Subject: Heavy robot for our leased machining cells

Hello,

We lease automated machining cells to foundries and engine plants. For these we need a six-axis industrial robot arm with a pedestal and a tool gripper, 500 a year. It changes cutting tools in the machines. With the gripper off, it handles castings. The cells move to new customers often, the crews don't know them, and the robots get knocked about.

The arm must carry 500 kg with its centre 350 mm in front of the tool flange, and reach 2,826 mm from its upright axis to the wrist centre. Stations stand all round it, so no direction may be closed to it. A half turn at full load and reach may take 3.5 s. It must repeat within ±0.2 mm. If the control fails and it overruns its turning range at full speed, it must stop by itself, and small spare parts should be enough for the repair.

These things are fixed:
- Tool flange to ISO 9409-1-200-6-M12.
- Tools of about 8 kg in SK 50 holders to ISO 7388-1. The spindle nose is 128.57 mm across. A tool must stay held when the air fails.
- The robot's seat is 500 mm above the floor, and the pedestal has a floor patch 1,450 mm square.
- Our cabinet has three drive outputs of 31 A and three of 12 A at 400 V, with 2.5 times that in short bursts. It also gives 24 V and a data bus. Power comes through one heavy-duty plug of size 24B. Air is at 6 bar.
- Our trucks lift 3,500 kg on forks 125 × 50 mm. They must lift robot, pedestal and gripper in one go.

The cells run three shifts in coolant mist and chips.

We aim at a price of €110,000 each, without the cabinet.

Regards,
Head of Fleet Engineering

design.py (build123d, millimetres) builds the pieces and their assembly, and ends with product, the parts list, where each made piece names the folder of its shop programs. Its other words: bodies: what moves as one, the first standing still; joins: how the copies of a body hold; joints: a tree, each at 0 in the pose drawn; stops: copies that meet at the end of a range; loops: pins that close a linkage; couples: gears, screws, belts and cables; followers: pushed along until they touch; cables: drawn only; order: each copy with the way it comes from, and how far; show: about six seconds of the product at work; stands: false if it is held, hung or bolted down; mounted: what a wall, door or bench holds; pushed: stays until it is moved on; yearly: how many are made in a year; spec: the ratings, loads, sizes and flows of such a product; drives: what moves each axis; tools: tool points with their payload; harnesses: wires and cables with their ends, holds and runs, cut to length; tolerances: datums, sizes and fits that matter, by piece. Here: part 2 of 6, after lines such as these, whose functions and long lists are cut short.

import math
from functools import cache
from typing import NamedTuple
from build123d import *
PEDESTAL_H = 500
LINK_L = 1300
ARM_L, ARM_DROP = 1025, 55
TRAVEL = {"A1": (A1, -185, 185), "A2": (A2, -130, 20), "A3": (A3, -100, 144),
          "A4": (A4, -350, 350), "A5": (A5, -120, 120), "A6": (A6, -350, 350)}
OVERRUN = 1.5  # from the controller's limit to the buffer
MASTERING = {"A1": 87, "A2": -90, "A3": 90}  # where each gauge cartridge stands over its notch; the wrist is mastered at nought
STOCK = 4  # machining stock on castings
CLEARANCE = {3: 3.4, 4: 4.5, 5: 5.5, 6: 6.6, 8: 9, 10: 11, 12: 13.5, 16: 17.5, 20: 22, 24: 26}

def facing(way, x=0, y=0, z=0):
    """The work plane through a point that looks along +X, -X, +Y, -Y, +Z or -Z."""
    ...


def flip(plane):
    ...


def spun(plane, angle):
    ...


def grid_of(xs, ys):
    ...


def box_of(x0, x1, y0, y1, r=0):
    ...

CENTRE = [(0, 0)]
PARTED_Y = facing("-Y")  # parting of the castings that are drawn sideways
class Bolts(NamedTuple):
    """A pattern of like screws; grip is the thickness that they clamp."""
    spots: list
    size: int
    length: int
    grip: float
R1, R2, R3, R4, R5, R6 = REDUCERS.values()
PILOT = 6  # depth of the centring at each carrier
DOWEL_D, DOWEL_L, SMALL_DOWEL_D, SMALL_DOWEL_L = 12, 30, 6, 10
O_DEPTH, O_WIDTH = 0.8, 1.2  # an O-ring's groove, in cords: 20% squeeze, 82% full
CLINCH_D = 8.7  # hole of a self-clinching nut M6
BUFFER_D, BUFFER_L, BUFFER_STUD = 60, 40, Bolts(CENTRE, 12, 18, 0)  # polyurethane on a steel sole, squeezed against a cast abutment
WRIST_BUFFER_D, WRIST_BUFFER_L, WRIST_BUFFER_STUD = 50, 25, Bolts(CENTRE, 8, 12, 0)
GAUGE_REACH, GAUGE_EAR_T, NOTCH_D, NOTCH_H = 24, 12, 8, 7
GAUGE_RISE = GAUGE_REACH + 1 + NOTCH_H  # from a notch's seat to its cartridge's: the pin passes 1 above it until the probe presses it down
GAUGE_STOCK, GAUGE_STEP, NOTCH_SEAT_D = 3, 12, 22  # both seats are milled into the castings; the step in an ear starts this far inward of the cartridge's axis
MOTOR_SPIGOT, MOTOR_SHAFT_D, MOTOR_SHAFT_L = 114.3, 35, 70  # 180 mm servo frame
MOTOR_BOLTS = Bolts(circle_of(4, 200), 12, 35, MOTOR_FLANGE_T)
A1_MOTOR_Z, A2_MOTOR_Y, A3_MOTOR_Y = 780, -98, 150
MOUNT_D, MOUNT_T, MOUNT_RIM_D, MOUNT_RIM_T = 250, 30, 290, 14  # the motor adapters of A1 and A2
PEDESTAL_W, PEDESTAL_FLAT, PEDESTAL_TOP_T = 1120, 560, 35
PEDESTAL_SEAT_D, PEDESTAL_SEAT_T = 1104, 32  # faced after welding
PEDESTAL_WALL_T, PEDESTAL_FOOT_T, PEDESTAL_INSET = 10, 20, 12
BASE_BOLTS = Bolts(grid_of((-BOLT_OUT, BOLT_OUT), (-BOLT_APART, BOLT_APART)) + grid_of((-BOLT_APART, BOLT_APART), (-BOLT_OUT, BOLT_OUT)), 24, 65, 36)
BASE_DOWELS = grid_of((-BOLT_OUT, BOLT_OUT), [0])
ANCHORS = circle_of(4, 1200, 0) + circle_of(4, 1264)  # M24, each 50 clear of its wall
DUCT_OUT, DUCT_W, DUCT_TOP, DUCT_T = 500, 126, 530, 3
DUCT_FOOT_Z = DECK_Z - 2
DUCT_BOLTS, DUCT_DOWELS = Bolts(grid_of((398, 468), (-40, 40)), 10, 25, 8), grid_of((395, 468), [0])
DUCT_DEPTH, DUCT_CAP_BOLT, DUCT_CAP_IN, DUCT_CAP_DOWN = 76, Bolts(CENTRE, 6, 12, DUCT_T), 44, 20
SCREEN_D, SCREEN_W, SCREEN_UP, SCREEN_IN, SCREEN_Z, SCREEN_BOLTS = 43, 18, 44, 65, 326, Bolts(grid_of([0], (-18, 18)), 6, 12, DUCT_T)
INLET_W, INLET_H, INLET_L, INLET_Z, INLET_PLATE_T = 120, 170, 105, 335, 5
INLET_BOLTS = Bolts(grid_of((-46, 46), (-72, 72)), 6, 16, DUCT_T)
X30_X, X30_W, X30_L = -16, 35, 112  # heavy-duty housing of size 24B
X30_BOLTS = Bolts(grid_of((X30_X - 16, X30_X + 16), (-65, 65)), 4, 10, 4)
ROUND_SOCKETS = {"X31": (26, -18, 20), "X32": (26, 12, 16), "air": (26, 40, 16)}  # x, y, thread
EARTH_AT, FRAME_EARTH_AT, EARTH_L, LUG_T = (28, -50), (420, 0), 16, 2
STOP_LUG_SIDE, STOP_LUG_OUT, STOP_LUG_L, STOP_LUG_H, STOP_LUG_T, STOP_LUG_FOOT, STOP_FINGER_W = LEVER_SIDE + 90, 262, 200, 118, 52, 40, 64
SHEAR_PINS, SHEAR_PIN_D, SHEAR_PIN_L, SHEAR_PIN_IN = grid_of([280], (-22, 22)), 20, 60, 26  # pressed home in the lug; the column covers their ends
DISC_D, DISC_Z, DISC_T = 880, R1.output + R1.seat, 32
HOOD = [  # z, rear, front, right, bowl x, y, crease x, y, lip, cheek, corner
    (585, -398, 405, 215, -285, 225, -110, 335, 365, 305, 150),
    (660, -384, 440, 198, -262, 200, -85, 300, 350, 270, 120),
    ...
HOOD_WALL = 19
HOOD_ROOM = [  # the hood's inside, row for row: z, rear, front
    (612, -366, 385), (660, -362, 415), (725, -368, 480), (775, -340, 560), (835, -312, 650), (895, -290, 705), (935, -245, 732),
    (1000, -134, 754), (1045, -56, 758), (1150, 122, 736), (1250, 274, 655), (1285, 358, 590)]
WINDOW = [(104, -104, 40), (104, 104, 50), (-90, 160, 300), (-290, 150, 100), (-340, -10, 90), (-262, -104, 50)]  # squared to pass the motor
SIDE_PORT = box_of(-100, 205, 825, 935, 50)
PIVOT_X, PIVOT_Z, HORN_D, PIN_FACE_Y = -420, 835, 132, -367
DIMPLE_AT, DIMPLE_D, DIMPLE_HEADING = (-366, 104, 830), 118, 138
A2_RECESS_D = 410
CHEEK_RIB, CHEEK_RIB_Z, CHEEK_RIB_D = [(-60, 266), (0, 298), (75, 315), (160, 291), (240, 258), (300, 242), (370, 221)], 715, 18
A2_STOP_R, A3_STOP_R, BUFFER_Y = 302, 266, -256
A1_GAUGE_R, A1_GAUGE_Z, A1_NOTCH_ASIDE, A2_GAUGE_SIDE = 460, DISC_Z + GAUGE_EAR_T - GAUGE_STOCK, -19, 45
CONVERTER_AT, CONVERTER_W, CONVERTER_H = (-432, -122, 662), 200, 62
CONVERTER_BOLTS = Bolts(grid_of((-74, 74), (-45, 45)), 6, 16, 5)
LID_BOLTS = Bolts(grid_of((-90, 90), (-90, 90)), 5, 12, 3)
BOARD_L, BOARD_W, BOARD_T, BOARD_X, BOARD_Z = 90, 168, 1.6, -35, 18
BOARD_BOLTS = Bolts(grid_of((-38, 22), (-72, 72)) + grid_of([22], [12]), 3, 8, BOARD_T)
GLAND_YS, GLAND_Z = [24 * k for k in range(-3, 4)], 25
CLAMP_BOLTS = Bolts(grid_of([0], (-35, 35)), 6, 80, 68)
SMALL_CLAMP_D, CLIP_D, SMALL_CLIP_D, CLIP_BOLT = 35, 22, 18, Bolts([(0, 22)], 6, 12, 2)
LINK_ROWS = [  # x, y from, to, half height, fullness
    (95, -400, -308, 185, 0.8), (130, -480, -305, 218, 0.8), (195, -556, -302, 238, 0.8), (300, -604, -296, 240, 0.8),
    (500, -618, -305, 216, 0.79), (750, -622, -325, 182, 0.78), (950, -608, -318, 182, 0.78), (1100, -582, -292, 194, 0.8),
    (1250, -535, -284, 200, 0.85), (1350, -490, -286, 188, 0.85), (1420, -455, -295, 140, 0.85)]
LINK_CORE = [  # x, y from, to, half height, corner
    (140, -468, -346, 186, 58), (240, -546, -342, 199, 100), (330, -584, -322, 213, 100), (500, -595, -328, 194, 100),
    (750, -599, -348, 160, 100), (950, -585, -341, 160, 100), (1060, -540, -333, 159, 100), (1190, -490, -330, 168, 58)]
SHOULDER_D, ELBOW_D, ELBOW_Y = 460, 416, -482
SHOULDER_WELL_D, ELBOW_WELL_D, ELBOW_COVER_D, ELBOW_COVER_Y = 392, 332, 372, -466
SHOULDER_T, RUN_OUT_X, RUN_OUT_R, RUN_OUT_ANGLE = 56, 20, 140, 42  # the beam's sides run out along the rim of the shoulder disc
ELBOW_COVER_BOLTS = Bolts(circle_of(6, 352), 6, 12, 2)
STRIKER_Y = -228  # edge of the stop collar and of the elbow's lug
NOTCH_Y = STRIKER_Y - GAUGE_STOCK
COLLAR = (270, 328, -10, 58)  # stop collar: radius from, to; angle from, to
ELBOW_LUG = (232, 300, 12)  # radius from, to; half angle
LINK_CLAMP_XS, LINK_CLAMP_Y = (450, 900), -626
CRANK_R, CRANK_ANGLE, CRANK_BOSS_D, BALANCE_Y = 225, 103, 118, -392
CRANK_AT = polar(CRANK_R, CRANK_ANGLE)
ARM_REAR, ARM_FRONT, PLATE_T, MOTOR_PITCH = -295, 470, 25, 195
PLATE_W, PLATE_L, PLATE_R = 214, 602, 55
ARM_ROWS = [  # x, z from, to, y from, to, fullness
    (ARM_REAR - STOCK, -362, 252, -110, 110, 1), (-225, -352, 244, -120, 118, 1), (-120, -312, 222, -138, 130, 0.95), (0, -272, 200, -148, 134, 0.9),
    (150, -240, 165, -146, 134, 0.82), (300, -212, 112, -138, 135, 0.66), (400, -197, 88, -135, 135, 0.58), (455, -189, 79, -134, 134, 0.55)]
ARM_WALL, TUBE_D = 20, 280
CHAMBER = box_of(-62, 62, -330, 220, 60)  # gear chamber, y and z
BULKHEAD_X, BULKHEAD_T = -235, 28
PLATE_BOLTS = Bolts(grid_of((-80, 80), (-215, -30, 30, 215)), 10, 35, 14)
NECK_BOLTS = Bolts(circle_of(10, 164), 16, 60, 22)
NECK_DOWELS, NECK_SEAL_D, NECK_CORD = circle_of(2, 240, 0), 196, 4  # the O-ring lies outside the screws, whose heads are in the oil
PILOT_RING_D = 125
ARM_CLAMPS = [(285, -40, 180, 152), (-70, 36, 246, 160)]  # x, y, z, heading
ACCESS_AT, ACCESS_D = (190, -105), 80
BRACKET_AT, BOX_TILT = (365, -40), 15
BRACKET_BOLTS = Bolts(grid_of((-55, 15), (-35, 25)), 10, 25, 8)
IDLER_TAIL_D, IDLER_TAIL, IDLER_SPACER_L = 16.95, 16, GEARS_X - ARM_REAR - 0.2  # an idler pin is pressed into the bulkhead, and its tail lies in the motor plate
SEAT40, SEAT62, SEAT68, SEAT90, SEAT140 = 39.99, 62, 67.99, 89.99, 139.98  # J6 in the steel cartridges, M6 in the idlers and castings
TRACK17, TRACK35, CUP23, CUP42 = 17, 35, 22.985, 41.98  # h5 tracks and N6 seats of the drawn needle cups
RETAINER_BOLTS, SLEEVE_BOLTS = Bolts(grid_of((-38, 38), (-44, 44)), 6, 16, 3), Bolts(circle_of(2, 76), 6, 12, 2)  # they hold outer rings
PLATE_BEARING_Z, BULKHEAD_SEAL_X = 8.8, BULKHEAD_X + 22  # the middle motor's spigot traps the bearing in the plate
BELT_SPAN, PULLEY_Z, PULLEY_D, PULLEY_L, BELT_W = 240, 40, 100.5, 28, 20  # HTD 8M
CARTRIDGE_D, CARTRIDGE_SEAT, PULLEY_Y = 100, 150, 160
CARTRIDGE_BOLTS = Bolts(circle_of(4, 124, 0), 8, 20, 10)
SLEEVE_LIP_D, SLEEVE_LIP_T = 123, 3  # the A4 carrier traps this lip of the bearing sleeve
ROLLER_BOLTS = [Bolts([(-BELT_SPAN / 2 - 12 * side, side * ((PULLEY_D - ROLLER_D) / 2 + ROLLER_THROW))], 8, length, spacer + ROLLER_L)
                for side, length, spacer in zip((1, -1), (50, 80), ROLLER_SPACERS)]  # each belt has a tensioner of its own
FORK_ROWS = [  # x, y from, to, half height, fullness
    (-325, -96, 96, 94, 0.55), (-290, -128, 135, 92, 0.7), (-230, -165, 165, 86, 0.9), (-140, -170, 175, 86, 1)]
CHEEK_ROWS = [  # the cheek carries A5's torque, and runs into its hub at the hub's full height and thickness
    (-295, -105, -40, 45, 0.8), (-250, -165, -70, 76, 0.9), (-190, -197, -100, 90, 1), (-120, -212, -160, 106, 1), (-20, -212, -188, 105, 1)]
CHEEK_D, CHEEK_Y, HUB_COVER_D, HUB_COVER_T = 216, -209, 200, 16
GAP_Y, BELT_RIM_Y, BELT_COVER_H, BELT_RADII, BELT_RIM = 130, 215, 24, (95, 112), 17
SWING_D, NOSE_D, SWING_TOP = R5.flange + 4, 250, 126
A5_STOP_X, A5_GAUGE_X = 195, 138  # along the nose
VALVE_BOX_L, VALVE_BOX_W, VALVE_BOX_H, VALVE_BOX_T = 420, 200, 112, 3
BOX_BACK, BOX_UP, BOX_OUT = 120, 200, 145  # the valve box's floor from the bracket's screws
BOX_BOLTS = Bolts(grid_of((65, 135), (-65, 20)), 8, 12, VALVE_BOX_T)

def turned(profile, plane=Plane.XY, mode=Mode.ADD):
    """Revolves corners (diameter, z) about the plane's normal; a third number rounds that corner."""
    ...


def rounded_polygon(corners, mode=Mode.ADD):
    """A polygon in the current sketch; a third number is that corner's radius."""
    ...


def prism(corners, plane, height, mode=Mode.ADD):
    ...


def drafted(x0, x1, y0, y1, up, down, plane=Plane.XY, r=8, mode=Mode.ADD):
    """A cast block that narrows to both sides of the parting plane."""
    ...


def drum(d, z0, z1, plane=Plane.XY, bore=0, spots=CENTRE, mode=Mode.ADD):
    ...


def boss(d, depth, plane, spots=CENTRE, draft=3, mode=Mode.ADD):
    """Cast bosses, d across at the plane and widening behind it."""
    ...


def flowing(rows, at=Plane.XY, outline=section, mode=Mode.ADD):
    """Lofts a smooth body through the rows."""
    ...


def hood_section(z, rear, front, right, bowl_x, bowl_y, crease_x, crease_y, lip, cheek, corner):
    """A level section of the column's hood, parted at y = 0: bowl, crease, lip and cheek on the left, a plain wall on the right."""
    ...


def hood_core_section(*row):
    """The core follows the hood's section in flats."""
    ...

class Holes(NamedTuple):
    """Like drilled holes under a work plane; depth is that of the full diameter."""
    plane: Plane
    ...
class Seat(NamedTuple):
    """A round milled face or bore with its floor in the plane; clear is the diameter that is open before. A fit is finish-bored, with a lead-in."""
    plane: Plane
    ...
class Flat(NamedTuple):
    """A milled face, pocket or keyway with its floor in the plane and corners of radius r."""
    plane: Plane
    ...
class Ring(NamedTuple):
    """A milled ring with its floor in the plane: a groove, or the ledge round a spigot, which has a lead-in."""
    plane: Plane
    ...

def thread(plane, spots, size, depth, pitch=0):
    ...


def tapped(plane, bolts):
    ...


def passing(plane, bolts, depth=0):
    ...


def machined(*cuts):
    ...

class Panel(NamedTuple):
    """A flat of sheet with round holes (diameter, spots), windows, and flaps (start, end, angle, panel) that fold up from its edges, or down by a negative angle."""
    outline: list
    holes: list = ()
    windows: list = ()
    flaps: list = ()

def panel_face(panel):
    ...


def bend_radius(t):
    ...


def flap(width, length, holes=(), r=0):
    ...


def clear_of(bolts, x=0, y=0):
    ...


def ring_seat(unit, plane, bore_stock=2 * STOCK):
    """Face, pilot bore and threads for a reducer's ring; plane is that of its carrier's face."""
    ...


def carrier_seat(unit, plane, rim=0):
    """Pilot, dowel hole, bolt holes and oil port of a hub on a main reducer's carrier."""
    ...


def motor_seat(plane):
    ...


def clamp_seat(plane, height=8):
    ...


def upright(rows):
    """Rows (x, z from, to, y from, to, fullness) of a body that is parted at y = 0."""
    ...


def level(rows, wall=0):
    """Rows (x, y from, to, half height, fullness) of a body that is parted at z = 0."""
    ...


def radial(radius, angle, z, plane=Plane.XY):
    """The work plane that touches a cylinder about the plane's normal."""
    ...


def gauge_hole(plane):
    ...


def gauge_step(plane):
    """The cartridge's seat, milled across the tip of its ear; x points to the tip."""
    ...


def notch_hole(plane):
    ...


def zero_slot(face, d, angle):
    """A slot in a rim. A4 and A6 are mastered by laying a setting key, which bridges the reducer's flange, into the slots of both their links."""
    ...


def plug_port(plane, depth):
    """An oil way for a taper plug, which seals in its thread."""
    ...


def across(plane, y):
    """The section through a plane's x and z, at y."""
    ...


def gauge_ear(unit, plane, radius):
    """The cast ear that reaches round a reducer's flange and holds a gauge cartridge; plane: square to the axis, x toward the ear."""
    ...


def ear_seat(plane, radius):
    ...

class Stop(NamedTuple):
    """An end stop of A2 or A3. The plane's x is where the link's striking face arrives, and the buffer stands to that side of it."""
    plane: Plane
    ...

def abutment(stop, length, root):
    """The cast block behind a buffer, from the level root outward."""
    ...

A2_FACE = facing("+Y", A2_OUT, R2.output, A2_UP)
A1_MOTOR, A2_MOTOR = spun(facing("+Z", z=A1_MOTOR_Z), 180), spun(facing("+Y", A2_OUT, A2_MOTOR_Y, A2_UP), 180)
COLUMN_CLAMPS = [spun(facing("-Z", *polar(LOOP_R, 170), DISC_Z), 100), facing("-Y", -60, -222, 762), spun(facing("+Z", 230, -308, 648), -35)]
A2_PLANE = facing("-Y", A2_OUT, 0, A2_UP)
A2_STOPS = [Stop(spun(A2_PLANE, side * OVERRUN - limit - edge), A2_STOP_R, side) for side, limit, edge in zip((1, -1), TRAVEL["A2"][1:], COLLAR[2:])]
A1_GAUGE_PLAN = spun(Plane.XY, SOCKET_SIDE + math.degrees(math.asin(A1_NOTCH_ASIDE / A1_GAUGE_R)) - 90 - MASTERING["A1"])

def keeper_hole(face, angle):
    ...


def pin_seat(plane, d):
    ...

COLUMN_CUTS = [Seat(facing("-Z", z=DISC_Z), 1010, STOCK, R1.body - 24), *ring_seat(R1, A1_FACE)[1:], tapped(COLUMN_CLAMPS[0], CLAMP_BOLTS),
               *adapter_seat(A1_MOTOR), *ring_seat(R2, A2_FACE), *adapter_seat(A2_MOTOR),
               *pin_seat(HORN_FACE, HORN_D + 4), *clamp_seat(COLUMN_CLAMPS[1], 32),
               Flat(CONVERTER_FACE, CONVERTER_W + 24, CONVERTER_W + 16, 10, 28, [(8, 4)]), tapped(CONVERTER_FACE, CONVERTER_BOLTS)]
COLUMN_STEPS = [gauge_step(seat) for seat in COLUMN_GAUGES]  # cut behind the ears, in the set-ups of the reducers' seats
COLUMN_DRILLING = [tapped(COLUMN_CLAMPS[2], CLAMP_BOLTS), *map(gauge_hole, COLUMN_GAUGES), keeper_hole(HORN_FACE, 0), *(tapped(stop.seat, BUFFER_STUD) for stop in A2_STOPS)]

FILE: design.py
@cache
def column_body():
    """The column as moulded: disc, hood with the A2 barrel and a low rib on its cheek, the horn for the counterbalance and the wall for the converter box."""
    deck = DISC_Z + DISC_T
    with BuildPart() as body:
        flowing(HOOD, outline=hood_section)
        turned([(0, DISC_Z - STOCK), (DISC_D, DISC_Z - STOCK), (DISC_D, deck, 10), (620, deck + 10, 20), (575, 675, 40), (330, 745), (0, 745)])
        with BuildLine():
            rib = Spline(*((x, y, CHEEK_RIB_Z) for x, y in CHEEK_RIB))
        with BuildSketch(Plane(rib @ 0, z_dir=rib % 0)):
            Circle(CHEEK_RIB_D / 2)
        sweep()
        horn = -PIN_FACE_Y + STOCK
        turned([(0, -45), (80, -45), (HORN_D + 13, 0), (HORN_D, horn, 16), (0, horn)], facing("-Y", PIVOT_X, 0, PIVOT_Z))
        boss(R2.flange + 12, 150, flip(A2_FACE).offset(STOCK - R2.seat), draft=1.5)
        for stop in A2_STOPS:
            abutment(stop, 90, 0)
        gauge_ear(R2, spun(A2_PLANE, A2_GAUGE_SIDE), A2_STOP_R)
        prism(box_of(DISC_D / 2 - 20, A1_GAUGE_R + 15, -15, 15, 12), A1_GAUGE_PLAN.offset(DISC_Z - 3), GAUGE_EAR_T + 3)
        x, y, z = COLUMN_CLAMPS[1].origin
        drafted(x - 28, x + 28, z - 56, z + 56, -y + STOCK - 150, 0, PARTED_Y.offset(150))
        drafted(-22, 22, -52, 52, 60, 0, COLUMN_CLAMPS[2].offset(-60))
        drafted(CONVERTER_AT[0] - 11, CONVERTER_AT[0] + 32, DISC_Z - 3, 800, 226, 0, PARTED_Y)
        drafted(CONVERTER_AT[0] - 8, -330, DISC_Z + 2, 795, 30, 0, PARTED_Y)
        turned([(0, 0), (A2_RECESS_D, 0, 30), (A2_RECESS_D + 30, 420), (0, 420)], A2_MOTOR.offset(STOCK - 1), Mode.SUBTRACT)
    return body.part


@cache
def column_rooms():
    """The cored rooms: reducer pockets, the inside of the hood with its window and ports, the cable shaft and the dimple."""
    ceiling, opening = A1_MOTOR_Z - MOUNT_T + 1, MOUNT_D - 2 * STOCK
    with BuildPart() as rooms:
        loft([hood_core_section(*room, right - HOOD_WALL, bowl_x + 30, bowl_y - HOOD_WALL, crease_x + 12, *(y - HOOD_WALL - 3 for y in left), corner)
              for room, (_, _, _, right, bowl_x, bowl_y, crease_x, *left, corner) in zip(HOOD_ROOM, HOOD[1:2] + HOOD[1:])], ruled=True)
        turned([(0, 500), (590, 500), (575, 672), (400, 728), (386, A1_MOTOR_Z + STOCK - 1), (0, A1_MOTOR_Z + STOCK - 1)], mode=Mode.SUBTRACT)
        turned([(0, -150), (540, -150), (540, -20), (456, 20), (486, 420), (0, 420)], A2_MOTOR, Mode.SUBTRACT)
        prism(WINDOW, Plane.XY.offset(850), 420)
        prism(SIDE_PORT, PARTED_Y.offset(100), 105)
        prism(box_of(-75, 60, 975, 1110, 40), facing("+X", 200), 130)  # way for the A2 motor's cables
        turned([(0, DISC_Z - 10), (R1.body - 8, DISC_Z - 10), (R1.body - 8, 656), (MOUNT_RIM_D + 50, 710), (MOUNT_RIM_D + 46, ceiling), (opening, ceiling), (opening, 800), (0, 800)])
        turned([(0, R2.seat - 10), (R2.body - 8, R2.seat - 10), (R2.body - 8, R2.length + 3), (opening, R2.length + 3), (opening, 215), (0, 215)], A2_FACE)
        turned([(0, 100), (HORN_D - 52, 100), (HORN_D - 52, 285), (44, 285), (44, 380), (0, 380)], facing("-Y", PIVOT_X, 0, PIVOT_Z))
        prism(box_of(PIVOT_X - 44, -250, PIVOT_Z - 50, PIVOT_Z + 50, 45), facing("-Y", y=34), 170)
        prism([(*polar(r, a), 25) for r, a in ((312, 192), (400, 190), (410, 208), (400, 228), (312, 228))], Plane.XY.offset(DISC_Z - 10), 135)
        turned([(0, 0), (DIMPLE_D, 0, 10), (DIMPLE_D, 90), (0, 90)], Plane(DIMPLE_AT, z_dir=(*polar(1, DIMPLE_HEADING), 0)))
    return rooms.part


def make_column():
    with BuildPart() as column:
        add(column_body())
        add(column_rooms(), mode=Mode.SUBTRACT)
        machined(*COLUMN_CUTS, *COLUMN_STEPS, *COLUMN_DRILLING)
    return column.part


# ---------------------------------------------------------------- link arm
SHOULDER_FACE, ELBOW_FACE = facing("+Y", 0, R2.output), facing("+Y", LINK_L, R3.output)
CRANK_FACE = facing("-Y", CRANK_AT[0], PIN_FACE_Y, CRANK_AT[1])
ELBOW_COVER_FACE = facing("-Y", LINK_L, ELBOW_COVER_Y)
LINK_CLAMPS = [facing("-Y", x, LINK_CLAMP_Y) for x in LINK_CLAMP_XS]
LINK_CUTS = [*carrier_seat(R2, SHOULDER_FACE, SHOULDER_D + 4), *carrier_seat(R3, ELBOW_FACE), *pin_seat(CRANK_FACE, CRANK_BOSS_D + 6),
             Seat(ELBOW_COVER_FACE, ELBOW_COVER_D + 2, STOCK + 1, ELBOW_WELL_D - 4), *clamp_seat(LINK_CLAMPS[0]), *clamp_seat(LINK_CLAMPS[1])]
LINK_NOTCHES = [Plane(facing("+Y", x, NOTCH_Y).location * Rot(0, 0, angle) * Pos(radius, 0))
                for x, angle, radius in ((0, -MASTERING["A2"] - A2_GAUGE_SIDE, A2_STOP_R), (LINK_L, 180, A3_STOP_R))]
LINK_CUTS += [*(Seat(seat, NOTCH_SEAT_D, GAUGE_STOCK + 2) for seat in LINK_NOTCHES), *map(notch_hole, LINK_NOTCHES)]
LINK_DRILLING = [tapped(ELBOW_COVER_FACE, ELBOW_COVER_BOLTS), keeper_hole(CRANK_FACE, CRANK_ANGLE)]


def crank_boss(mode=Mode.ADD):
    boss(CRANK_BOSS_D, 28, CRANK_FACE.offset(STOCK), draft=2, mode=mode)


@cache
def link_body():
    """The link arm as moulded: a beam bowed outward, the shoulder disc with its crank and stop collar, and the elbow hub."""
    inner, outer, start, end = COLLAR
    near, far, half = ELBOW_LUG
    with BuildPart() as body:
        rim, top = PILOT + STOCK, R2.output - SHOULDER_T
        ramp = polar(SHOULDER_D, -RUN_OUT_ANGLE)
        prism([(-SHOULDER_D, R2.output + rim), (-SHOULDER_D, top), (RUN_OUT_X, top, RUN_OUT_R), (RUN_OUT_X + ramp[0], top + ramp[1]), (RUN_OUT_X + ramp[0], R2.output + rim)],
              Plane.XY.offset(-SHOULDER_D), 2 * SHOULDER_D)
        drum(SHOULDER_D, -rim, SHOULDER_D, flip(SHOULDER_FACE), mode=Mode.INTERSECT)
        fillet([edge for edge in body.edges() if edge.geom_type != GeomType.LINE and edge.center().Y < R2.output], 10)
        flowing(level(LINK_ROWS))
        prism([polar(180, CRANK_ANGLE - 42), (*polar(375, CRANK_ANGLE), 66), polar(180, CRANK_ANGLE + 42)], flip(SHOULDER_FACE).offset(-3), SHOULDER_T + 4)
        crank_boss()
        turned([(0, -rim), (R3.carrier + 45, -rim), (ELBOW_D, 8, 14), (ELBOW_D, R3.output - ELBOW_Y, 12), (0, R3.output - ELBOW_Y)], flip(ELBOW_FACE))
        with BuildSketch(Plane.XY.rotated((0, start, 0))) as collar:
            rounded_polygon([(200, -304), (inner, -304, 12), (inner, STRIKER_Y, 8), (outer, STRIKER_Y, 14), (outer, -315, 30), (200, -346)])
        revolve(collar.sketch, Axis.Y, end - start)
        prism([(-near, 0), (*polar(near + 7, 180 - half), 5), (*polar(far + 4, 180 - half), 5), (-far, 0), (*polar(far + 4, 180 + half), 5), (*polar(near + 7, 180 + half), 5)],
              facing("-Y", LINK_L, STRIKER_Y), 112)  # lug for the A3 buffers
        for x in LINK_CLAMP_XS:
            drafted(x - 26, x + 26, LINK_CLAMP_Y - STOCK, -570, 56, 56)
        for unit, face in ((R2, SHOULDER_FACE), (R3, ELBOW_FACE)):
            drum(unit.recess, -8, 20, face, mode=Mode.SUBTRACT)
    return body.part


@cache
def link_rooms():
    """The core: the hollow of the beam, and a well over each bolt circle."""
    with BuildPart() as rooms:
        for x, y0, y1, half, corner in LINK_CORE:
            with BuildSketch(facing("+X", x, (y0 + y1) / 2)):
                RectangleRounded(y1 - y0, 2 * half, corner)
        loft(ruled=True)
        drum(ELBOW_D - 10, 175, 330, flip(ELBOW_FACE), mode=Mode.SUBTRACT)
        floor = R2.carrier_bolts.grip + 2
        turned([(0, floor), (SHOULDER_WELL_D, floor, 16), (SHOULDER_WELL_D, 260), (0, 260)], flip(SHOULDER_FACE))
        crank_boss(Mode.SUBTRACT)
        ledge = R3.output - ELBOW_COVER_Y + STOCK
        turned([(0, 45), (ELBOW_WELL_D, 45), (ELBOW_WELL_D, ledge), (ELBOW_COVER_D + 10, ledge), (ELBOW_COVER_D + 14, 330), (0, 330)], flip(ELBOW_FACE))
    return rooms.part


def make_link_arm():
    with BuildPart() as link:
        add(link_body())
        add(link_rooms(), mode=Mode.SUBTRACT)
        machined(*LINK_CUTS, *LINK_DRILLING)
    return link.part


# ---------------------------------------------------------------- arm
A3_FACE = facing("+Y", y=R3.output)
A3_MOTOR = spun(facing("+Y", y=A3_MOTOR_Y), 180)
REAR_FACE, FRONT_FACE = facing("-X", ARM_REAR, 0, -ARM_DROP), facing("+X", ARM_FRONT, 0, -ARM_DROP)
BULKHEAD = facing("-X", BULKHEAD_X, 0, -ARM_DROP)
BRACKET_FACE = spun(facing("+Y", BRACKET_AT[0], A3_MOTOR_Y, BRACKET_AT[1]), BOX_TILT)
ACCESS_FACE = facing("+Y", ACCESS_AT[0], 138, ACCESS_AT[1])
ARM_CLAMP_FACES = [spun(facing("+Z", x, y, z), heading) for x, y, z, heading in ARM_CLAMPS]
CLIP_FACES = [spun(facing("+Y", -215, 128, z), 90) for z in (70, -125)]
MOTOR_ROW = grid_of([0], (-MOTOR_PITCH, 0, MOTOR_PITCH))
IDLER_ROW = grid_of([0], (-MOTOR_PITCH / 2, MOTOR_PITCH / 2))
PLATE_DOWELS = grid_of([82], (-100, 100))
A3_STOPS = [Stop(spun(PARTED_Y, 180 + limit + side * (ELBOW_LUG[2] + OVERRUN)), A3_STOP_R, side) for side, limit in zip((-1, 1), TRAVEL["A3"][1:])]
A3_GAUGE_PLANE = spun(PARTED_Y, 180 + MASTERING["A3"])
A3_PORTS = [(radial(226, -95, R3.length + 2, A3_FACE), 52)]  # the filler; it drains with the arm swung over, and the hub's plug shows the level
CHAMBER_PORTS = [(facing("+Z", -265, 0, 250), 36), (facing("-Z", -265, 0, -360), 36)]
ARM_CUTS = [*ring_seat(R3, A3_FACE), Seat(flip(A3_FACE).offset(-R3.length - 13), 80, 9, 60, fit=True),
            *motor_seat(A3_MOTOR), Flat(BRACKET_FACE, 170, 160, 10, STOCK, [(-20, -5)]), tapped(BRACKET_FACE, BRACKET_BOLTS),
            *(cut for face in CLIP_FACES for cut in (Seat(face, 30, STOCK, spots=CLIP_BOLT.spots), tapped(face, CLIP_BOLT))),
            Seat(ACCESS_FACE, ACCESS_D + 30, STOCK, 60), Seat(ACCESS_FACE.offset(-20), ACCESS_D, 20, 60, fit=True),
            Flat(REAR_FACE, 250, 650, 10, STOCK), tapped(REAR_FACE, PLATE_BOLTS), Holes(REAR_FACE, PLATE_DOWELS, DOWEL_D, DOWEL_L / 2 + 2, reamed=True),
            Flat(BULKHEAD, 96, 460, 10, STOCK), Seat(BULKHEAD.offset(-13), SEAT90, 13, 66, fit=True), tapped(BULKHEAD, RETAINER_BOLTS),
            Seat(BULKHEAD.offset(BULKHEAD_X - BULKHEAD_SEAL_X - 8), 80, BULKHEAD_SEAL_X + 8 - BULKHEAD_X - 13, 66, fit=True), Seat(BULKHEAD.offset(-12), SEAT40, 12, spots=MOTOR_ROW[::2], fit=True),
            Seat(BULKHEAD.offset(-14), 32, 2, spots=MOTOR_ROW[::2]), Holes(BULKHEAD, IDLER_ROW, 17, 22, reamed=True),
            Seat(FRONT_FACE, TUBE_D + 10, STOCK, 100), Seat(FRONT_FACE.offset(-8), PILOT_RING_D, 8, 100, fit=True), tapped(FRONT_FACE, NECK_BOLTS),
            Holes(FRONT_FACE, NECK_DOWELS, DOWEL_D, DOWEL_L / 2 + 2, reamed=True)]
ARM_GAUGE = ear_seat(A3_GAUGE_PLANE, A3_STOP_R)
ARM_STEP = gauge_step(ARM_GAUGE)  # cut behind the ear, in the set-up of the reducer's seat
ARM_DRILLING = [gauge_hole(ARM_GAUGE), *(tapped(face, CLAMP_BOLTS) for face in ARM_CLAMP_FACES), *(tapped(stop.seat, BUFFER_STUD) for stop in A3_STOPS),
                *(hole for port in A3_PORTS + CHAMBER_PORTS for hole in plug_port(*port))]


@cache
def arm_body():
    """The arm as moulded: tall at the motors, round at the wrist, with the drum for the A3 reducer on its right."""
    with BuildPart() as body:
        flowing(upright(ARM_ROWS), PARTED_Y)
        turned([(0, -60), (TUBE_D - 24, -60), (TUBE_D, -30, 30), (TUBE_D, STOCK), (0, STOCK)], FRONT_FACE)
        turned([(0, R3.seat - STOCK), (R3.flange + 6, R3.seat - STOCK), (R3.flange + 16, -R3.output), (R3.flange + 6, 30 - R3.output, 50),
                (280, 90 - R3.output), (0, 90 - R3.output)], A3_FACE)
        drafted(-100, 100, -100, 100, 0, A3_MOTOR_Y + STOCK - 90, PARTED_Y.offset(-90), 45)
        boss(134, 70, BRACKET_FACE.offset(STOCK), [(-20, -5)], draft=6)
        boss(ACCESS_D + 24, 50, ACCESS_FACE.offset(STOCK), draft=8)
        for stop in A3_STOPS:  # two gusseted pads, braced against each other by a curved wall
            abutment(stop, 26, 176)
            prism([(200, 180), (A3_STOP_R + 33, 180), (A3_STOP_R + 33, 160), (200, 30)], across(stop.plane, stop.side * (BUFFER_L + 13) + 13), 26)
        with BuildSketch(across(spun(A3_STOPS[1].plane, 11), 0)) as wall:
            rounded_polygon([(212, 110), (212, 178), (236, 178), (258, 215, 30), (261, 284, 6), (283, 284, 6), (286, 205, 40)])
        revolve(wall.sketch, Axis((0, 0, 0), PARTED_Y.z_dir), A3_STOPS[1].plane.x_dir.get_angle(A3_STOPS[0].plane.x_dir) - 22)
        gauge_ear(R3, A3_GAUGE_PLANE, A3_STOP_R)
        for face in CLIP_FACES:
            boss(24, 34, face.offset(STOCK), CLIP_BOLT.spots, draft=8)
        for x, y, z, heading in ARM_CLAMPS:
            drafted(x - 42, x + 42, 40, z + 4, 48 - y, 48 + y, PARTED_Y)
            prism(box_of(x - 43, x + 43, y - 49, y + 49), facing("+Z", z=z), 5, Mode.SUBTRACT)
    return body.part


@cache
def arm_rooms():
    """The core: the hollow between bulkhead and front flange, the gear chamber, and the bores that carry it."""
    with BuildPart() as rooms:
        rows = [(BULKHEAD_X + BULKHEAD_T, -345, 240, -122, 119, 1), *ARM_ROWS[2:6], (412, -195, 86, -134, 134, 0.57)]
        flowing(upright([(x, z0 + ARM_WALL, z1 - ARM_WALL, y0 + ARM_WALL, y1 - ARM_WALL, full) for x, z0, z1, y0, y1, full in rows]), PARTED_Y)
        turned([(0, R3.length), (R3.body + 26, R3.length), (R3.body + 26, 280), (270, 335), (0, 335)], A3_FACE)
        drum(R3.body + 30, 100, R3.length + 26, A3_FACE, mode=Mode.SUBTRACT)
        turned([(0, R3.seat - 10), (R3.body - 8, R3.seat - 10), (R3.body - 8, R3.length + 4), (66, R3.length + 4), (66, 300), (100, 300), (100, 430), (0, 430)], A3_FACE)
        prism(CHAMBER, facing("+X", ARM_REAR - 16), BULKHEAD_X - ARM_REAR + 13)
        x, y, z, heading = ARM_CLAMPS[0]
        prism(box_of(x - 24, x + 24, y - 30, y + 30, 12), Plane.XY, z - 24)
        drum(116, -36, 0, BULKHEAD, mode=Mode.SUBTRACT)
        drum(72, -50, 10, BULKHEAD)
        drum(110, -70, 10, FRONT_FACE)
        drum(ACCESS_D - 8, -60, 10, ACCESS_FACE)
    return rooms.part


def make_arm():
    """A356-T6, solution-treated and aged at the foundry: its M16 threads, 38 and 40 long, strip at over 215 kN against a preload of 135."""
    with BuildPart() as arm:
        add(arm_body())
        add(arm_rooms(), mode=Mode.SUBTRACT)
        machined(*ARM_CUTS, ARM_STEP, *ARM_DRILLING)
    return arm.part


# ---------------------------------------------------------------- wrist fork
def oval(less=0):
    """The outline of the belt case, inset by less, as seen from inside the wrist."""
    (rear, front), slope = (r - less for r in BELT_RADII), math.degrees(math.asin((BELT_RADII[1] - BELT_RADII[0]) / BELT_SPAN))
    (u, v), (x, y) = polar(rear, 90 + slope), polar(front, 90 + slope)
    with BuildSketch() as outline:
        with BuildLine():
            ThreePointArc((x, -y), (front, 0), (x, y))
            Line((x, y), (u - BELT_SPAN, v))
            ThreePointArc((u - BELT_SPAN, v), (-BELT_SPAN - rear, 0), (u - BELT_SPAN, -v))
            Line((u - BELT_SPAN, -v), (x, -y))
        make_face()
    return outline.sketch.face()


REAR_SCREW_R, FRONT_SCREW_R = (r - 8 for r in BELT_RADII)
COVER_BOLTS = Bolts([polar(FRONT_SCREW_R, a) for a in (-90, -30, 30, 90)] + [(x - BELT_SPAN, y) for x, y in (polar(REAR_SCREW_R, a) for a in (90, 150, 210, 270))]
                    + grid_of([-BELT_SPAN / 2], (-(REAR_SCREW_R + FRONT_SCREW_R) / 2, (REAR_SCREW_R + FRONT_SCREW_R) / 2)), 6, 20, 10)
A4_FACE, A5_FACE = facing("-X", R4.output), facing("+Y", y=R5.output)
BELT_FLOOR, BELT_RIM_FACE, CHEEK_FACE = facing("+Y", y=CARTRIDGE_SEAT), facing("+Y", y=BELT_RIM_Y), facing("-Y", y=CHEEK_Y)
PULLEY_SPOTS, ROLLER_SPOTS = [(0, 0), (-BELT_SPAN, 0)], [bolt.spots[0] for bolt in ROLLER_BOLTS]
A5_STOP = TRAVEL["A5"][2] + OVERRUN
A5_BUFFERS = [Plane(Rot(0, -side * A5_STOP, 0) * facing(way, A5_STOP_X, 0, side * (NOSE_D / 2 + WRIST_BUFFER_L)).location) for side, way in ((1, "-Z"), (-1, "+Z"))]
MITRE_PORTS = [(facing(way, -BELT_SPAN - 12, -62, z), 38) for way, z in (("+Z", 87), ("-Z", -87))]
FORK_CUTS = [Seat(A4_FACE, R4.carrier + 10, STOCK, 88), Seat(A4_FACE.offset(-SLEEVE_LIP_T), SLEEVE_LIP_D, SLEEVE_LIP_T, 88),
             Seat(A4_FACE.offset(-34), CARTRIDGE_D, 34 - SLEEVE_LIP_T, 88, fit=True), tapped(A4_FACE, R4.carrier_bolts),
             Flat(BELT_RIM_FACE, 470, 244, 10, STOCK, [(-112, 0)]), Seat(BELT_FLOOR, 148, STOCK, 88, PULLEY_SPOTS),
             Seat(BELT_FLOOR.offset(-24), CARTRIDGE_D, 24, 88, PULLEY_SPOTS, fit=True), tapped(BELT_RIM_FACE, COVER_BOLTS),
             Seat(BELT_FLOOR, 32, STOCK, spots=ROLLER_SPOTS), thread(BELT_FLOOR, ROLLER_SPOTS, ROLLER_BOLTS[0].size, CARTRIDGE_SEAT - GAP_Y + 3),
             tapped(BELT_FLOOR, CARTRIDGE_BOLTS._replace(spots=[(x + u, v) for x, y in PULLEY_SPOTS for u, v in CARTRIDGE_BOLTS.spots])),
             Seat(CHEEK_FACE, CHEEK_D + 6, STOCK, 108), Seat(CHEEK_FACE.offset(-30), R5.recess, 30, 108, fit=True), passing(CHEEK_FACE, R5.carrier_bolts),
             zero_slot(A4_FACE, R4.carrier + 4, -90)]
A5_SEAT = Seat(A5_FACE, R5.carrier + 8, STOCK + 1, R5.recess - 8)  # back-faced through the cheek's bore, in the set-up of that bore
FORK_GAUGE = facing("+Y", A5_GAUGE_X, GAP_Y + GAUGE_EAR_T)
FORK_CUTS.append(gauge_step(FORK_GAUGE))
FORK_DRILLING = [gauge_hole(FORK_GAUGE), *(tapped(seat, WRIST_BUFFER_STUD) for seat in A5_BUFFERS), *(hole for port in MITRE_PORTS for hole in plug_port(*port))]

@cache
def fork_body():
    """The fork as moulded: round neck, the cheek for the A5 reducer on the right, the oval belt case on the left."""
    with BuildPart() as body:
        flowing(level(FORK_ROWS))
        turned([(0, STOCK), (R4.carrier + 4, STOCK), (R4.carrier + 4, -30, 20), (150, -75), (0, -75)], A4_FACE)
        turned([(0, STOCK), (CHEEK_D, STOCK), (CHEEK_D, -21), (R5.carrier + 2, -21), (R5.carrier + 2, -24 - STOCK), (0, -24 - STOCK)], CHEEK_FACE)
        flowing(level(CHEEK_ROWS))
        extrude(facing("+Y", y=GAP_Y) * oval(), BELT_RIM_Y + STOCK - GAP_Y, dir=(0, 1, 0))
        drum(142, 60, GAP_Y + 5, facing("+Y", -BELT_SPAN))
        prism(box_of(90, A5_GAUGE_X + 14, -14, 14, 12), facing("+Y", y=GAP_Y), GAUGE_EAR_T + GAUGE_STOCK)
        for seat in A5_BUFFERS:
            boss(WRIST_BUFFER_D + 4, 80, seat.offset(2))
        with BuildPart(mode=Mode.SUBTRACT):  # the room in which the swing housing turns
            edge = [(-180, 45, 30), *((p.X, p.Z) for p in (A5_BUFFERS[0].from_local_coords((x, 0)) for x in (-WRIST_BUFFER_D / 2 - 4, 70))), (160, 150)]
            prism([(-150.4, 0, 40), *edge, *((x, -z, *r) for x, z, *r in edge[::-1])], facing("+Y", y=-135), GAP_Y + 135)
            turned([(0, STOCK), (R5.flange - 10, STOCK, 16), (R5.flange + 14, 18, 12), (R5.flange + 14, 60), (0, 60)], A5_FACE)
    return body.part


@cache
def fork_rooms():
    with BuildPart() as rooms:
        extrude(BELT_FLOOR.offset(STOCK - 1) * oval(BELT_RIM), 75, dir=(0, 1, 0))
        drum(CARTRIDGE_D - 8, -30, 10, BELT_FLOOR, spots=PULLEY_SPOTS)
        turned([(0, -112), (110, -112, 40), (110, 128), (0, 128)], facing("+Y", -BELT_SPAN))
        drum(CARTRIDGE_D - 8, -60, 10, A4_FACE)
        drum(106, -90, -32, A4_FACE)
        drum(R5.recess - 8, -35, 10, CHEEK_FACE)
    return rooms.part


def make_fork():
    with BuildPart() as fork:
        add(fork_body())
        add(fork_rooms(), mode=Mode.SUBTRACT)
        machined(*FORK_CUTS, A5_SEAT, *FORK_DRILLING)
    return fork.part


# ---------------------------------------------------------------- swing housing
A6_FACE, NOSE_FLOOR, SWING_FACE = facing("-X", R6.output), facing("+X", CARTRIDGE_SEAT), facing("+Y", y=SWING_TOP)
SWING_CUTS = [*ring_seat(R5, A5_FACE), Seat(SWING_FACE, 230, STOCK, 106), Seat(SWING_FACE.offset(-20), SEAT140, 20, 106, fit=True),
              Seat(SWING_FACE.offset(-33), 120, 13, 106, fit=True), *ring_seat(R6, A6_FACE), zero_slot(flip(A6_FACE).offset(-R6.seat), NOSE_D, 90),
              Seat(NOSE_FLOOR, 148, STOCK, 88), Seat(NOSE_FLOOR.offset(-26), CARTRIDGE_D, 26, 88, fit=True), tapped(NOSE_FLOOR, CARTRIDGE_BOLTS)]
SWING_NOTCH, SWING_PORT = FORK_GAUGE.offset(-GAUGE_RISE), facing("-X", -SWING_D / 2 - 2, -20)
SWING_CUTS += [Seat(SWING_NOTCH, 24, 10), notch_hole(SWING_NOTCH)]
SWING_DRILLING = [thread(SWING_PORT, CENTRE, 16, 24, 1.5)]


@cache
def swing_body():
    front = R6.output - R6.seat + STOCK
    with BuildPart() as body:
        turned([(0, R5.output + R5.seat - STOCK), (SWING_D, R5.output + R5.seat - STOCK), (SWING_D, 75, 70), (196, SWING_TOP + STOCK), (0, SWING_TOP + STOCK)], facing("+Y"))
        turned([(0, 40), (190, 40), (226, 135, 80), (NOSE_D, 172, 30), (NOSE_D, front), (0, front)], facing("+X"))
    return body.part


@cache
def swing_rooms():
    with BuildPart() as rooms:
        turned([(0, -140), (R5.body - 8, -140), (R5.body - 8, R5.output + R5.length + 1), (SWING_D - 36, -40, 10), (SWING_D - 36, 62, 50), (204, 88), (110, 88), (110, 138), (0, 138)], facing("+Y"))
        turned([(0, 60), (140, 60), (140, 126, 8), (CARTRIDGE_D - 8, 126), (CARTRIDGE_D - 8, CARTRIDGE_SEAT + 3), (R6.body - 8, CARTRIDGE_SEAT + 3, 12),
                (R6.body - 8, 226), (0, 226)], facing("+X"))
    return rooms.part


def make_swing_housing():
    with BuildPart() as swing:
        add(swing_body())
        add(swing_rooms(), mode=Mode.SUBTRACT)
        machined(*SWING_CUTS, *SWING_DRILLING)
    return swing.part


# ---------------------------------------------------------------- small castings
def shifted(bolts, spots):
    return bolts._replace(spots=[(x + u, y + v) for x, y in spots for u, v in bolts.spots])


def counterbores(plane, bolts, thickness):
    return Seat(plane.offset(bolts.grip - thickness), {8: 15, 10: 18, 12: 20}[bolts.size], thickness - bolts.grip, spots=bolts.spots)


def dowel_holes(plane, spots):
    return Holes(plane, spots, DOWEL_D, DOWEL_L / 2 + 2, reamed=True)


def mirrored(spots):
    return [(x, -y) for x, y in spots]


UNDERSIDE, PLATE_TOP = facing("-Z"), facing("+Z", z=PLATE_T)
PLATE_CUTS = [Flat(PLATE_TOP, 240, 630, 10, STOCK), Seat(PLATE_TOP.offset(-5), MOTOR_SPIGOT, 5, 48, MOTOR_ROW, fit=True), counterbores(PLATE_TOP, PLATE_BOLTS, PLATE_T),
              Seat(facing("+Z", z=PLATE_BEARING_Z), SEAT68, PLATE_T - 5 - PLATE_BEARING_Z, 48, fit=True), Seat(facing("+Z", z=-1), 62, PLATE_BEARING_Z + 1, 48),
              Flat(UNDERSIDE, 240, 630, 10, STOCK), dowel_holes(UNDERSIDE, PLATE_DOWELS), Holes(UNDERSIDE, IDLER_ROW, TRACK17, IDLER_TAIL + 2, reamed=True)]
PLATE_DRILLING = [passing(UNDERSIDE, PLATE_BOLTS), thread(PLATE_TOP, shifted(MOTOR_BOLTS, MOTOR_ROW).spots, MOTOR_BOLTS.size, PLATE_T + 4)]


def plate_body():
    with BuildPart() as body:
        drafted(-PLATE_W / 2, PLATE_W / 2, -PLATE_L / 2, PLATE_L / 2, PLATE_T + 2 * STOCK, 0, Plane.XY.offset(-STOCK), PLATE_R)
        boss(52, PLATE_T + 2 * STOCK, PLATE_TOP.offset(STOCK), MOTOR_ROW, mode=Mode.SUBTRACT)
    return body.part


def make_motor_plate():
    with BuildPart() as plate:
        add(plate_body())
        machined(*PLATE_CUTS, *PLATE_DRILLING)
    return plate.part


NECK_L = ARM_L + R4.output - R4.seat - ARM_FRONT
NECK_PORTS = [(radial(TUBE_D / 2, angle, 42), 36) for angle in (90, -90)]
*NECK_FRONT, NECK_THREADS = ring_seat(R4, facing("-Z", z=NECK_L + R4.seat), 14)
NECK_REAR = [Seat(UNDERSIDE, TUBE_D + 10, STOCK, 100), Seat(UNDERSIDE.offset(-8), PILOT_RING_D, 8, 100, fit=True)]
NECK_CUTS = [NECK_THREADS, Seat(facing("+Z", z=NECK_BOLTS.grip), 30, 5, spots=NECK_BOLTS.spots), zero_slot(facing("+Z", z=NECK_L), TUBE_D + 4, 90),
             Ring(UNDERSIDE.offset(-O_DEPTH * NECK_CORD), NECK_SEAL_D - O_WIDTH * NECK_CORD, NECK_SEAL_D + O_WIDTH * NECK_CORD, O_DEPTH * NECK_CORD), dowel_holes(UNDERSIDE, NECK_DOWELS)]
NECK_DRILLING = [passing(UNDERSIDE, NECK_BOLTS), *(hole for port in NECK_PORTS for hole in plug_port(*port))]


def neck_body():
    floor = NECK_BOLTS.grip + 2
    with BuildPart() as body:
        turned([(108, -STOCK), (TUBE_D - 3, -STOCK), (TUBE_D + 4, NECK_L + STOCK), (R4.body - 6, NECK_L + STOCK), (R4.body - 14, floor, 8), (110, floor)])
    return body.part


def make_wrist_input_housing():
    with BuildPart() as neck:
        add(neck_body())
        machined(*NECK_FRONT, *NECK_REAR, *NECK_CUTS, *NECK_DRILLING)
    return neck.part


BELT_COVER_CUTS = [Flat(UNDERSIDE, 470, 244, 10, STOCK, [(-112, 0)]), passing(UNDERSIDE, COVER_BOLTS, 13),
                   Seat(facing("+Z", z=COVER_BOLTS.grip), 12, 4, spots=COVER_BOLTS.spots)]


def belt_cover_body():
    with BuildPart() as body:
        loft([Pos(0, 0, z) * oval(less) for z, less in ((-STOCK, 0), (COVER_BOLTS.grip + 2, 1))], ruled=True)
        loft([Pos(0, 0, z) * oval(less) for z, less in ((COVER_BOLTS.grip + 2, 15), (BELT_COVER_H, 22))], ruled=True)
        loft([Pos(0, 0, z) * oval(less) for z, less in ((-STOCK, BELT_RIM), (BELT_COVER_H - 6, 27))], ruled=True, mode=Mode.SUBTRACT)
    return body.part


def make_belt_cover():
    with BuildPart() as cover:
        add(belt_cover_body())
        machined(*BELT_COVER_CUTS)
    return cover.part


INLET_TOP = facing("+Z", z=INLET_L)
INLET_CUTS = [cut for face in (UNDERSIDE, INLET_TOP) for cut in (Flat(face, INLET_W + 20, INLET_H + 20, 10, STOCK), tapped(face, INLET_BOLTS))]


def octagon(width, height, cut, r=0):
    quarter = [(width / 2, height / 2 - cut), (width / 2 - cut, height / 2)]
    corners = [(x * u, y * v) for u, v in ((1, 1), (-1, 1), (-1, -1), (1, -1)) for x, y in quarter[::u * v]]
    return [(*c, r) for c in corners] if r else corners


def inlet_body():
    with BuildPart() as body:
        drafted(-INLET_W / 2, INLET_W / 2, -INLET_H / 2, INLET_H / 2, INLET_L + 2 * STOCK, 0, Plane.XY.offset(-STOCK))
        loft([Pos(0, 0, z) * panel_face(Panel(octagon(INLET_W - less, INLET_H - less, cut, 8))).face()
              for z, less, cut in ((-STOCK, 12, 26), (INLET_L + STOCK, 19, 23))], ruled=True, mode=Mode.SUBTRACT)
    return body.part


def make_connector_box():
    with BuildPart() as box:
        add(inlet_body())
        machined(*INLET_CUTS)
    return box.part


CONVERTER_TOP, BOARD_SEAT = facing("+Z", z=CONVERTER_H), facing("+Z", BOARD_X, 0, BOARD_Z)
GLAND_FACE = facing("+X", CONVERTER_W / 2 - 3, 0, GLAND_Z)
CONVERTER_CUTS = [Flat(UNDERSIDE, CONVERTER_W + 20, CONVERTER_W + 20, 10, STOCK), passing(UNDERSIDE, CONVERTER_BOLTS, 8),
                  Flat(CONVERTER_TOP, CONVERTER_W + 20, CONVERTER_W + 20, 10, STOCK), tapped(CONVERTER_TOP, LID_BOLTS),
                  Seat(facing("+Z", z=CONVERTER_BOLTS.grip), 14, 4, spots=CONVERTER_BOLTS.spots), Seat(BOARD_SEAT, 14, 4, spots=BOARD_BOLTS.spots),
                  Flat(GLAND_FACE, CONVERTER_W + 20, 30, 10, 5), thread(GLAND_FACE, grid_of(GLAND_YS, [0]), 16, 10, 1.5)]


def converter_body():
    half, rim = CONVERTER_W / 2, CONVERTER_TOP.offset(STOCK)
    with BuildPart() as body:
        drafted(-half, half, -half, half, 0, CONVERTER_H + 2 * STOCK, rim, 10)
        with BuildPart(mode=Mode.SUBTRACT):
            drafted(7 - half, half - 7, 7 - half, half - 7, 0, CONVERTER_H + STOCK - CONVERTER_BOLTS.grip - 2, rim)
            boss(14, CONVERTER_H, rim, LID_BOLTS.spots, draft=2, mode=Mode.SUBTRACT)
            boss(8, BOARD_Z, BOARD_SEAT.offset(2), BOARD_BOLTS.spots, draft=5, mode=Mode.SUBTRACT)
    return body.part


def make_converter_box():
    with BuildPart() as box:
        add(converter_body())
        machined(*CONVERTER_CUTS, tapped(BOARD_SEAT, BOARD_BOLTS))
    return box.part


def make_converter_board():
    pegs = grid_of([BOARD_L / 2 - 4.7], [*(y + side for y in GLAND_YS[:-1] for side in (-2.35, 2.35)), GLAND_YS[-1]])  # of the Micro-Fit sockets; the four-way one has a single peg
    with BuildPart() as board:
        extrude(panel_face(Panel(box_of(-BOARD_L / 2, BOARD_L / 2, -BOARD_W / 2, BOARD_W / 2), [(3.2, BOARD_BOLTS.spots), (3, pegs)])), BOARD_T)
    return board.part


# ---------------------------------------------------------------- plate and sheet
def setback(t, angle=90):
    """From a fold's outer corner back to where the flat ends."""
    return (t + bend_radius(t)) * math.tan(math.radians(angle / 2))


def tray(length, width, t, flaps, holes=(), windows=()):
    """A floor with notched corners whose four sides fold up: flaps toward +x, +y, -x and -y, each (height, holes)."""
    back = setback(t)
    corners = octagon(length - 2 * back, width - 2 * back, t)
    edges = [(corners[k], corners[k - 1]) for k in (0, 2, 4, 6)]
    return Panel(corners, holes, windows, [(a, b, 90, flap(math.dist(a, b), height - back, [(d, [(x, y - back) for x, y in spots]) for d, spots in its]))
                                           for (a, b), (height, its) in zip(edges, flaps)])


PEDESTAL_CUT = (PEDESTAL_W - PEDESTAL_FLAT) / 2
PEDESTAL_TOP = Panel(octagon(PEDESTAL_W, PEDESTAL_W, PEDESTAL_CUT), [(760, CENTRE)])
PEDESTAL_FACE = facing("+Z", z=PEDESTAL_SEAT_T)
PEDESTAL_SEAT = Seat(PEDESTAL_FACE, PEDESTAL_SEAT_D, PEDESTAL_TOP_T - PEDESTAL_SEAT_T, 750)
PEDESTAL_THREADS = thread(PEDESTAL_FACE, BASE_BOLTS.spots, BASE_BOLTS.size, PEDESTAL_SEAT_T + 6)
PEDESTAL_DOWELS = Holes(PEDESTAL_FACE, BASE_DOWELS, DOWEL_D, DOWEL_L / 2 + 2, point=118)
PEDESTAL_FOOT = Panel(octagon(PEDESTAL_W + 160, PEDESTAL_W + 160, PEDESTAL_CUT + 50), [(980, CENTRE), (26, ANCHORS)])
WALL_H = PEDESTAL_H - PEDESTAL_SEAT_T - PEDESTAL_FOOT_T
MITRE = math.tan(math.radians(22.5))
WALL_HALF, WALL_SLANT = PEDESTAL_FLAT / 2 - PEDESTAL_INSET * MITRE, PEDESTAL_CUT * math.sqrt(2) - 2 * PEDESTAL_INSET * MITRE
WALL_SEAM, WALL_FOLD = PEDESTAL_WALL_T * MITRE, WALL_HALF - setback(PEDESTAL_WALL_T, 45)
WEEP_HOLE = (24, [(-150, WALL_H / 2 - 24)])
PEDESTAL_WALL = Panel(box_of(WALL_SEAM - WALL_HALF, WALL_FOLD, -WALL_H / 2, WALL_H / 2), [WEEP_HOLE], flaps=[
    ((WALL_FOLD, WALL_H / 2), (WALL_FOLD, -WALL_H / 2), 45, flap(WALL_H, WALL_SLANT - WALL_SEAM - setback(PEDESTAL_WALL_T, 45)))])

# The duct is a channel, welded on a foot that is dowelled to the base frame; it carries the connector box and A1's mastering notch.
DUCT_H, DUCT_FOLD = DUCT_TOP - DUCT_FOOT_Z - DUCT_BOLTS.grip, DUCT_W / 2 - setback(DUCT_T)
DUCT_Z = DUCT_TOP - DUCT_H / 2
GAUGE_Z, GAUGE_BOLTS, GAUGE_DOWELS = 477, Bolts(grid_of([-18], (-22, 22)), 6, 12, 4), grid_of([-18], (-40, 40))
DUCT = Panel(box_of(-DUCT_FOLD, DUCT_FOLD, -DUCT_H / 2, DUCT_H / 2), [clear_of(INLET_BOLTS, y=INLET_Z - DUCT_Z)], [[(x, y + INLET_Z - DUCT_Z, r) for x, y, r in octagon(96, 152, 24, 8)]],
             [((side * DUCT_FOLD, side * DUCT_H / 2), (side * DUCT_FOLD, -side * DUCT_H / 2), 90, flap(DUCT_H, DUCT_DEPTH - setback(DUCT_T))) for side in (1, -1)])
DUCT_CAP_SEATS = [facing(way, side * DUCT_W / 2, DUCT_H / 2 - DUCT_CAP_DOWN, DUCT_CAP_IN) for way, side in (("+X", 1), ("-X", -1))]
SCREEN_SEAT = spun(facing("-X", DUCT_W / 2 - DUCT_T, SCREEN_Z - DUCT_Z, SCREEN_IN), 90)  # left bare of paint
DUCT_NUT_HOLES = Holes(UNDERSIDE, [(-x, DUCT_Z - GAUGE_Z - y) for x, y in GAUGE_BOLTS.spots], CLINCH_D, DUCT_T + 1)
DUCT_DRILLING = [DUCT_NUT_HOLES, Holes(UNDERSIDE, [(-x, DUCT_Z - GAUGE_Z - y) for x, y in GAUGE_DOWELS], SMALL_DOWEL_D, DUCT_T + 3, reamed=True),
                 passing(SCREEN_SEAT, SCREEN_BOLTS), *(passing(seat, DUCT_CAP_BOLT) for seat in DUCT_CAP_SEATS)]
DUCT_SOLE = Panel(box_of(380, DUCT_OUT, -DUCT_W / 2, DUCT_W / 2, 6), [clear_of(DUCT_BOLTS), (CLEARANCE[8], [FRAME_EARTH_AT])])
DUCT_SOLE_HOLES = Holes(UNDERSIDE, DUCT_DOWELS, DOWEL_D, DUCT_BOLTS.grip + 3, reamed=True)
CAP_FOLD, CAP_EAR = DUCT_FOLD - DUCT_T, (DUCT_CAP_IN - 28, DUCT_CAP_IN + 28)
DUCT_CAP = Panel(box_of(-CAP_FOLD, CAP_FOLD, DUCT_T, CAP_EAR[1]), flaps=[
    (*grid_of([side * CAP_FOLD], CAP_EAR[::-side]), 90, flap(CAP_EAR[1] - CAP_EAR[0], 26, r=4)) for side in (1, -1)])
CAP_NUT_HOLES = [Holes(facing(way, side * (DUCT_W / 2 - DUCT_T), DUCT_CAP_IN, DUCT_CAP_DOWN), CENTRE, CLINCH_D, DUCT_T + 1) for way, side in (("+X", 1), ("-X", -1))]
GAUGE_BRACKET = Panel(box_of(-42, 0, -55, 55), [clear_of(GAUGE_BOLTS)], flaps=[((-42, -55), (-42, 55), 90, flap(110, 40, r=6)), ((2 * A1_NOTCH_ASIDE, 55), (0, 55), -90, flap(-2 * A1_NOTCH_ASIDE, 48, r=6))])
A1_NOTCH = spun(facing("+Y", A1_NOTCH_ASIDE, A1_GAUGE_Z - GAUGE_RISE - GAUGE_Z, math.sqrt(A1_GAUGE_R ** 2 - A1_NOTCH_ASIDE ** 2) - DUCT_OUT), 90)
GAUGE_DRILLING = [notch_hole(A1_NOTCH), Holes(UNDERSIDE, GAUGE_DOWELS, SMALL_DOWEL_D, GAUGE_BOLTS.grip + 3, reamed=True)]
STOP_LUG_CUTS = [Flat(spun(face, 90 * hand).offset(-STOP_LUG_T / 2 - 0.5), 100, 90, 10, STOP_LUG_T / 2 + 0.5, [(hand * side * (STOP_LUG_FOOT + 50), -STOP_FINGER_W / 2 - 45)])
                 for face, side in ((facing("+Z", z=STOP_LUG_T), -1), (UNDERSIDE, 1)) for hand in (-1, 1)]
STOP_LUG_CUTS.append(Flat(UNDERSIDE.offset(-16), STOP_FINGER_W + 24, 50, 10, 16, [(0, STOP_LUG_H - 4)]))  # clears the lever's eye
STOP_LUG_BOLTS = Bolts(R1.ring_bolts.spots[::len(R1.ring_bolts.spots) - 1], R1.ring_bolts.size, R1.ring_bolts.length + STOP_LUG_FOOT, R1.ring_bolts.grip + STOP_LUG_FOOT)
STOP_LUG_HOLES = [passing(facing("+Y"), STOP_LUG_BOLTS._replace(spots=[(y, STOP_LUG_OUT - x) for x, y in STOP_LUG_BOLTS.spots]), STOP_LUG_FOOT),
                  Holes(facing("+Y"), [(y, STOP_LUG_OUT - x) for x, y in SHEAR_PINS], SHEAR_PIN_D, SHEAR_PIN_IN + 1, reamed=True)]
RETAINER = Panel(box_of(-47, 47, -53, 53, 8), [(83, CENTRE), clear_of(RETAINER_BOLTS)])


def socket_outline(wider, longer, r):
    return box_of(X30_X - X30_W / 2 - wider, X30_X + X30_W / 2 + wider, -X30_L / 2 - longer, X30_L / 2 + longer, r)


INLET_PLATE = Panel(box_of(2 - INLET_W / 2, INLET_W / 2 - 2, 2 - INLET_H / 2, INLET_H / 2 - 2, 8), [clear_of(INLET_BOLTS)], [socket_outline(0.5, 0.5, 3)])
INLET_FACE = facing("+Z", z=INLET_PLATE_T)
INLET_THREADS = [thread(INLET_FACE, X30_BOLTS.spots, X30_BOLTS.size, INLET_PLATE_T + 2), thread(INLET_FACE, [EARTH_AT], 8, INLET_PLATE_T + 3),
                 *(thread(INLET_FACE, [(x, y)], size, INLET_PLATE_T + 3, 1.5) for x, y, size in ROUND_SOCKETS.values())]
CONVERTER_LID = Panel(box_of(*(-CONVERTER_W / 2, CONVERTER_W / 2) * 2, 10), [clear_of(LID_BOLTS)])

HOSE_GUIDE_FACE, HOSE_CLAMP_FACE = facing("+Z", 85, -100, BRACKET_BOLTS.grip), facing("+Y", 85, BRACKET_BOLTS.grip - BOX_UP, 208)
BRACKET_X, BRACKET_FOLD = (-80, 115), setback(BRACKET_BOLTS.grip) - BOX_UP
BOX_BRACKET = Panel([(BRACKET_X[0], BRACKET_FOLD), (BRACKET_X[1], BRACKET_FOLD), (BRACKET_X[1], 10, 20), (50, 55, 20), (BRACKET_X[0], 55, 20)], [clear_of(BRACKET_BOLTS)],
                    [box_of(-50, 20, -135, -70, 15)], [((BRACKET_X[1], BRACKET_FOLD), (BRACKET_X[0], BRACKET_FOLD), 90, flap(BRACKET_X[1] - BRACKET_X[0], 235, r=15))])
BOX_FLOOR = facing("-Y", -BOX_BACK, -BOX_UP, BOX_OUT)
BRACKET_THREADS = [thread(face, bolts.spots, bolts.size, BRACKET_BOLTS.grip + 3)
                   for face, bolts in ((HOSE_GUIDE_FACE, CLAMP_BOLTS), (HOSE_CLAMP_FACE, CLAMP_BOLTS), (BOX_FLOOR, BOX_BOLTS))]
BOX_CLAMP_FACE, GROMMET_AT = facing("+Z", -175, 0, VALVE_BOX_T), (55, 30)
VALVE_TRAY = tray(VALVE_BOX_L, VALVE_BOX_W, VALVE_BOX_T, [(VALVE_BOX_H, [(26, [(-GROMMET_AT[0], GROMMET_AT[1])])]), (32, []), (VALVE_BOX_H, []), (32, [])],
                  [clear_of(BOX_BOLTS)])
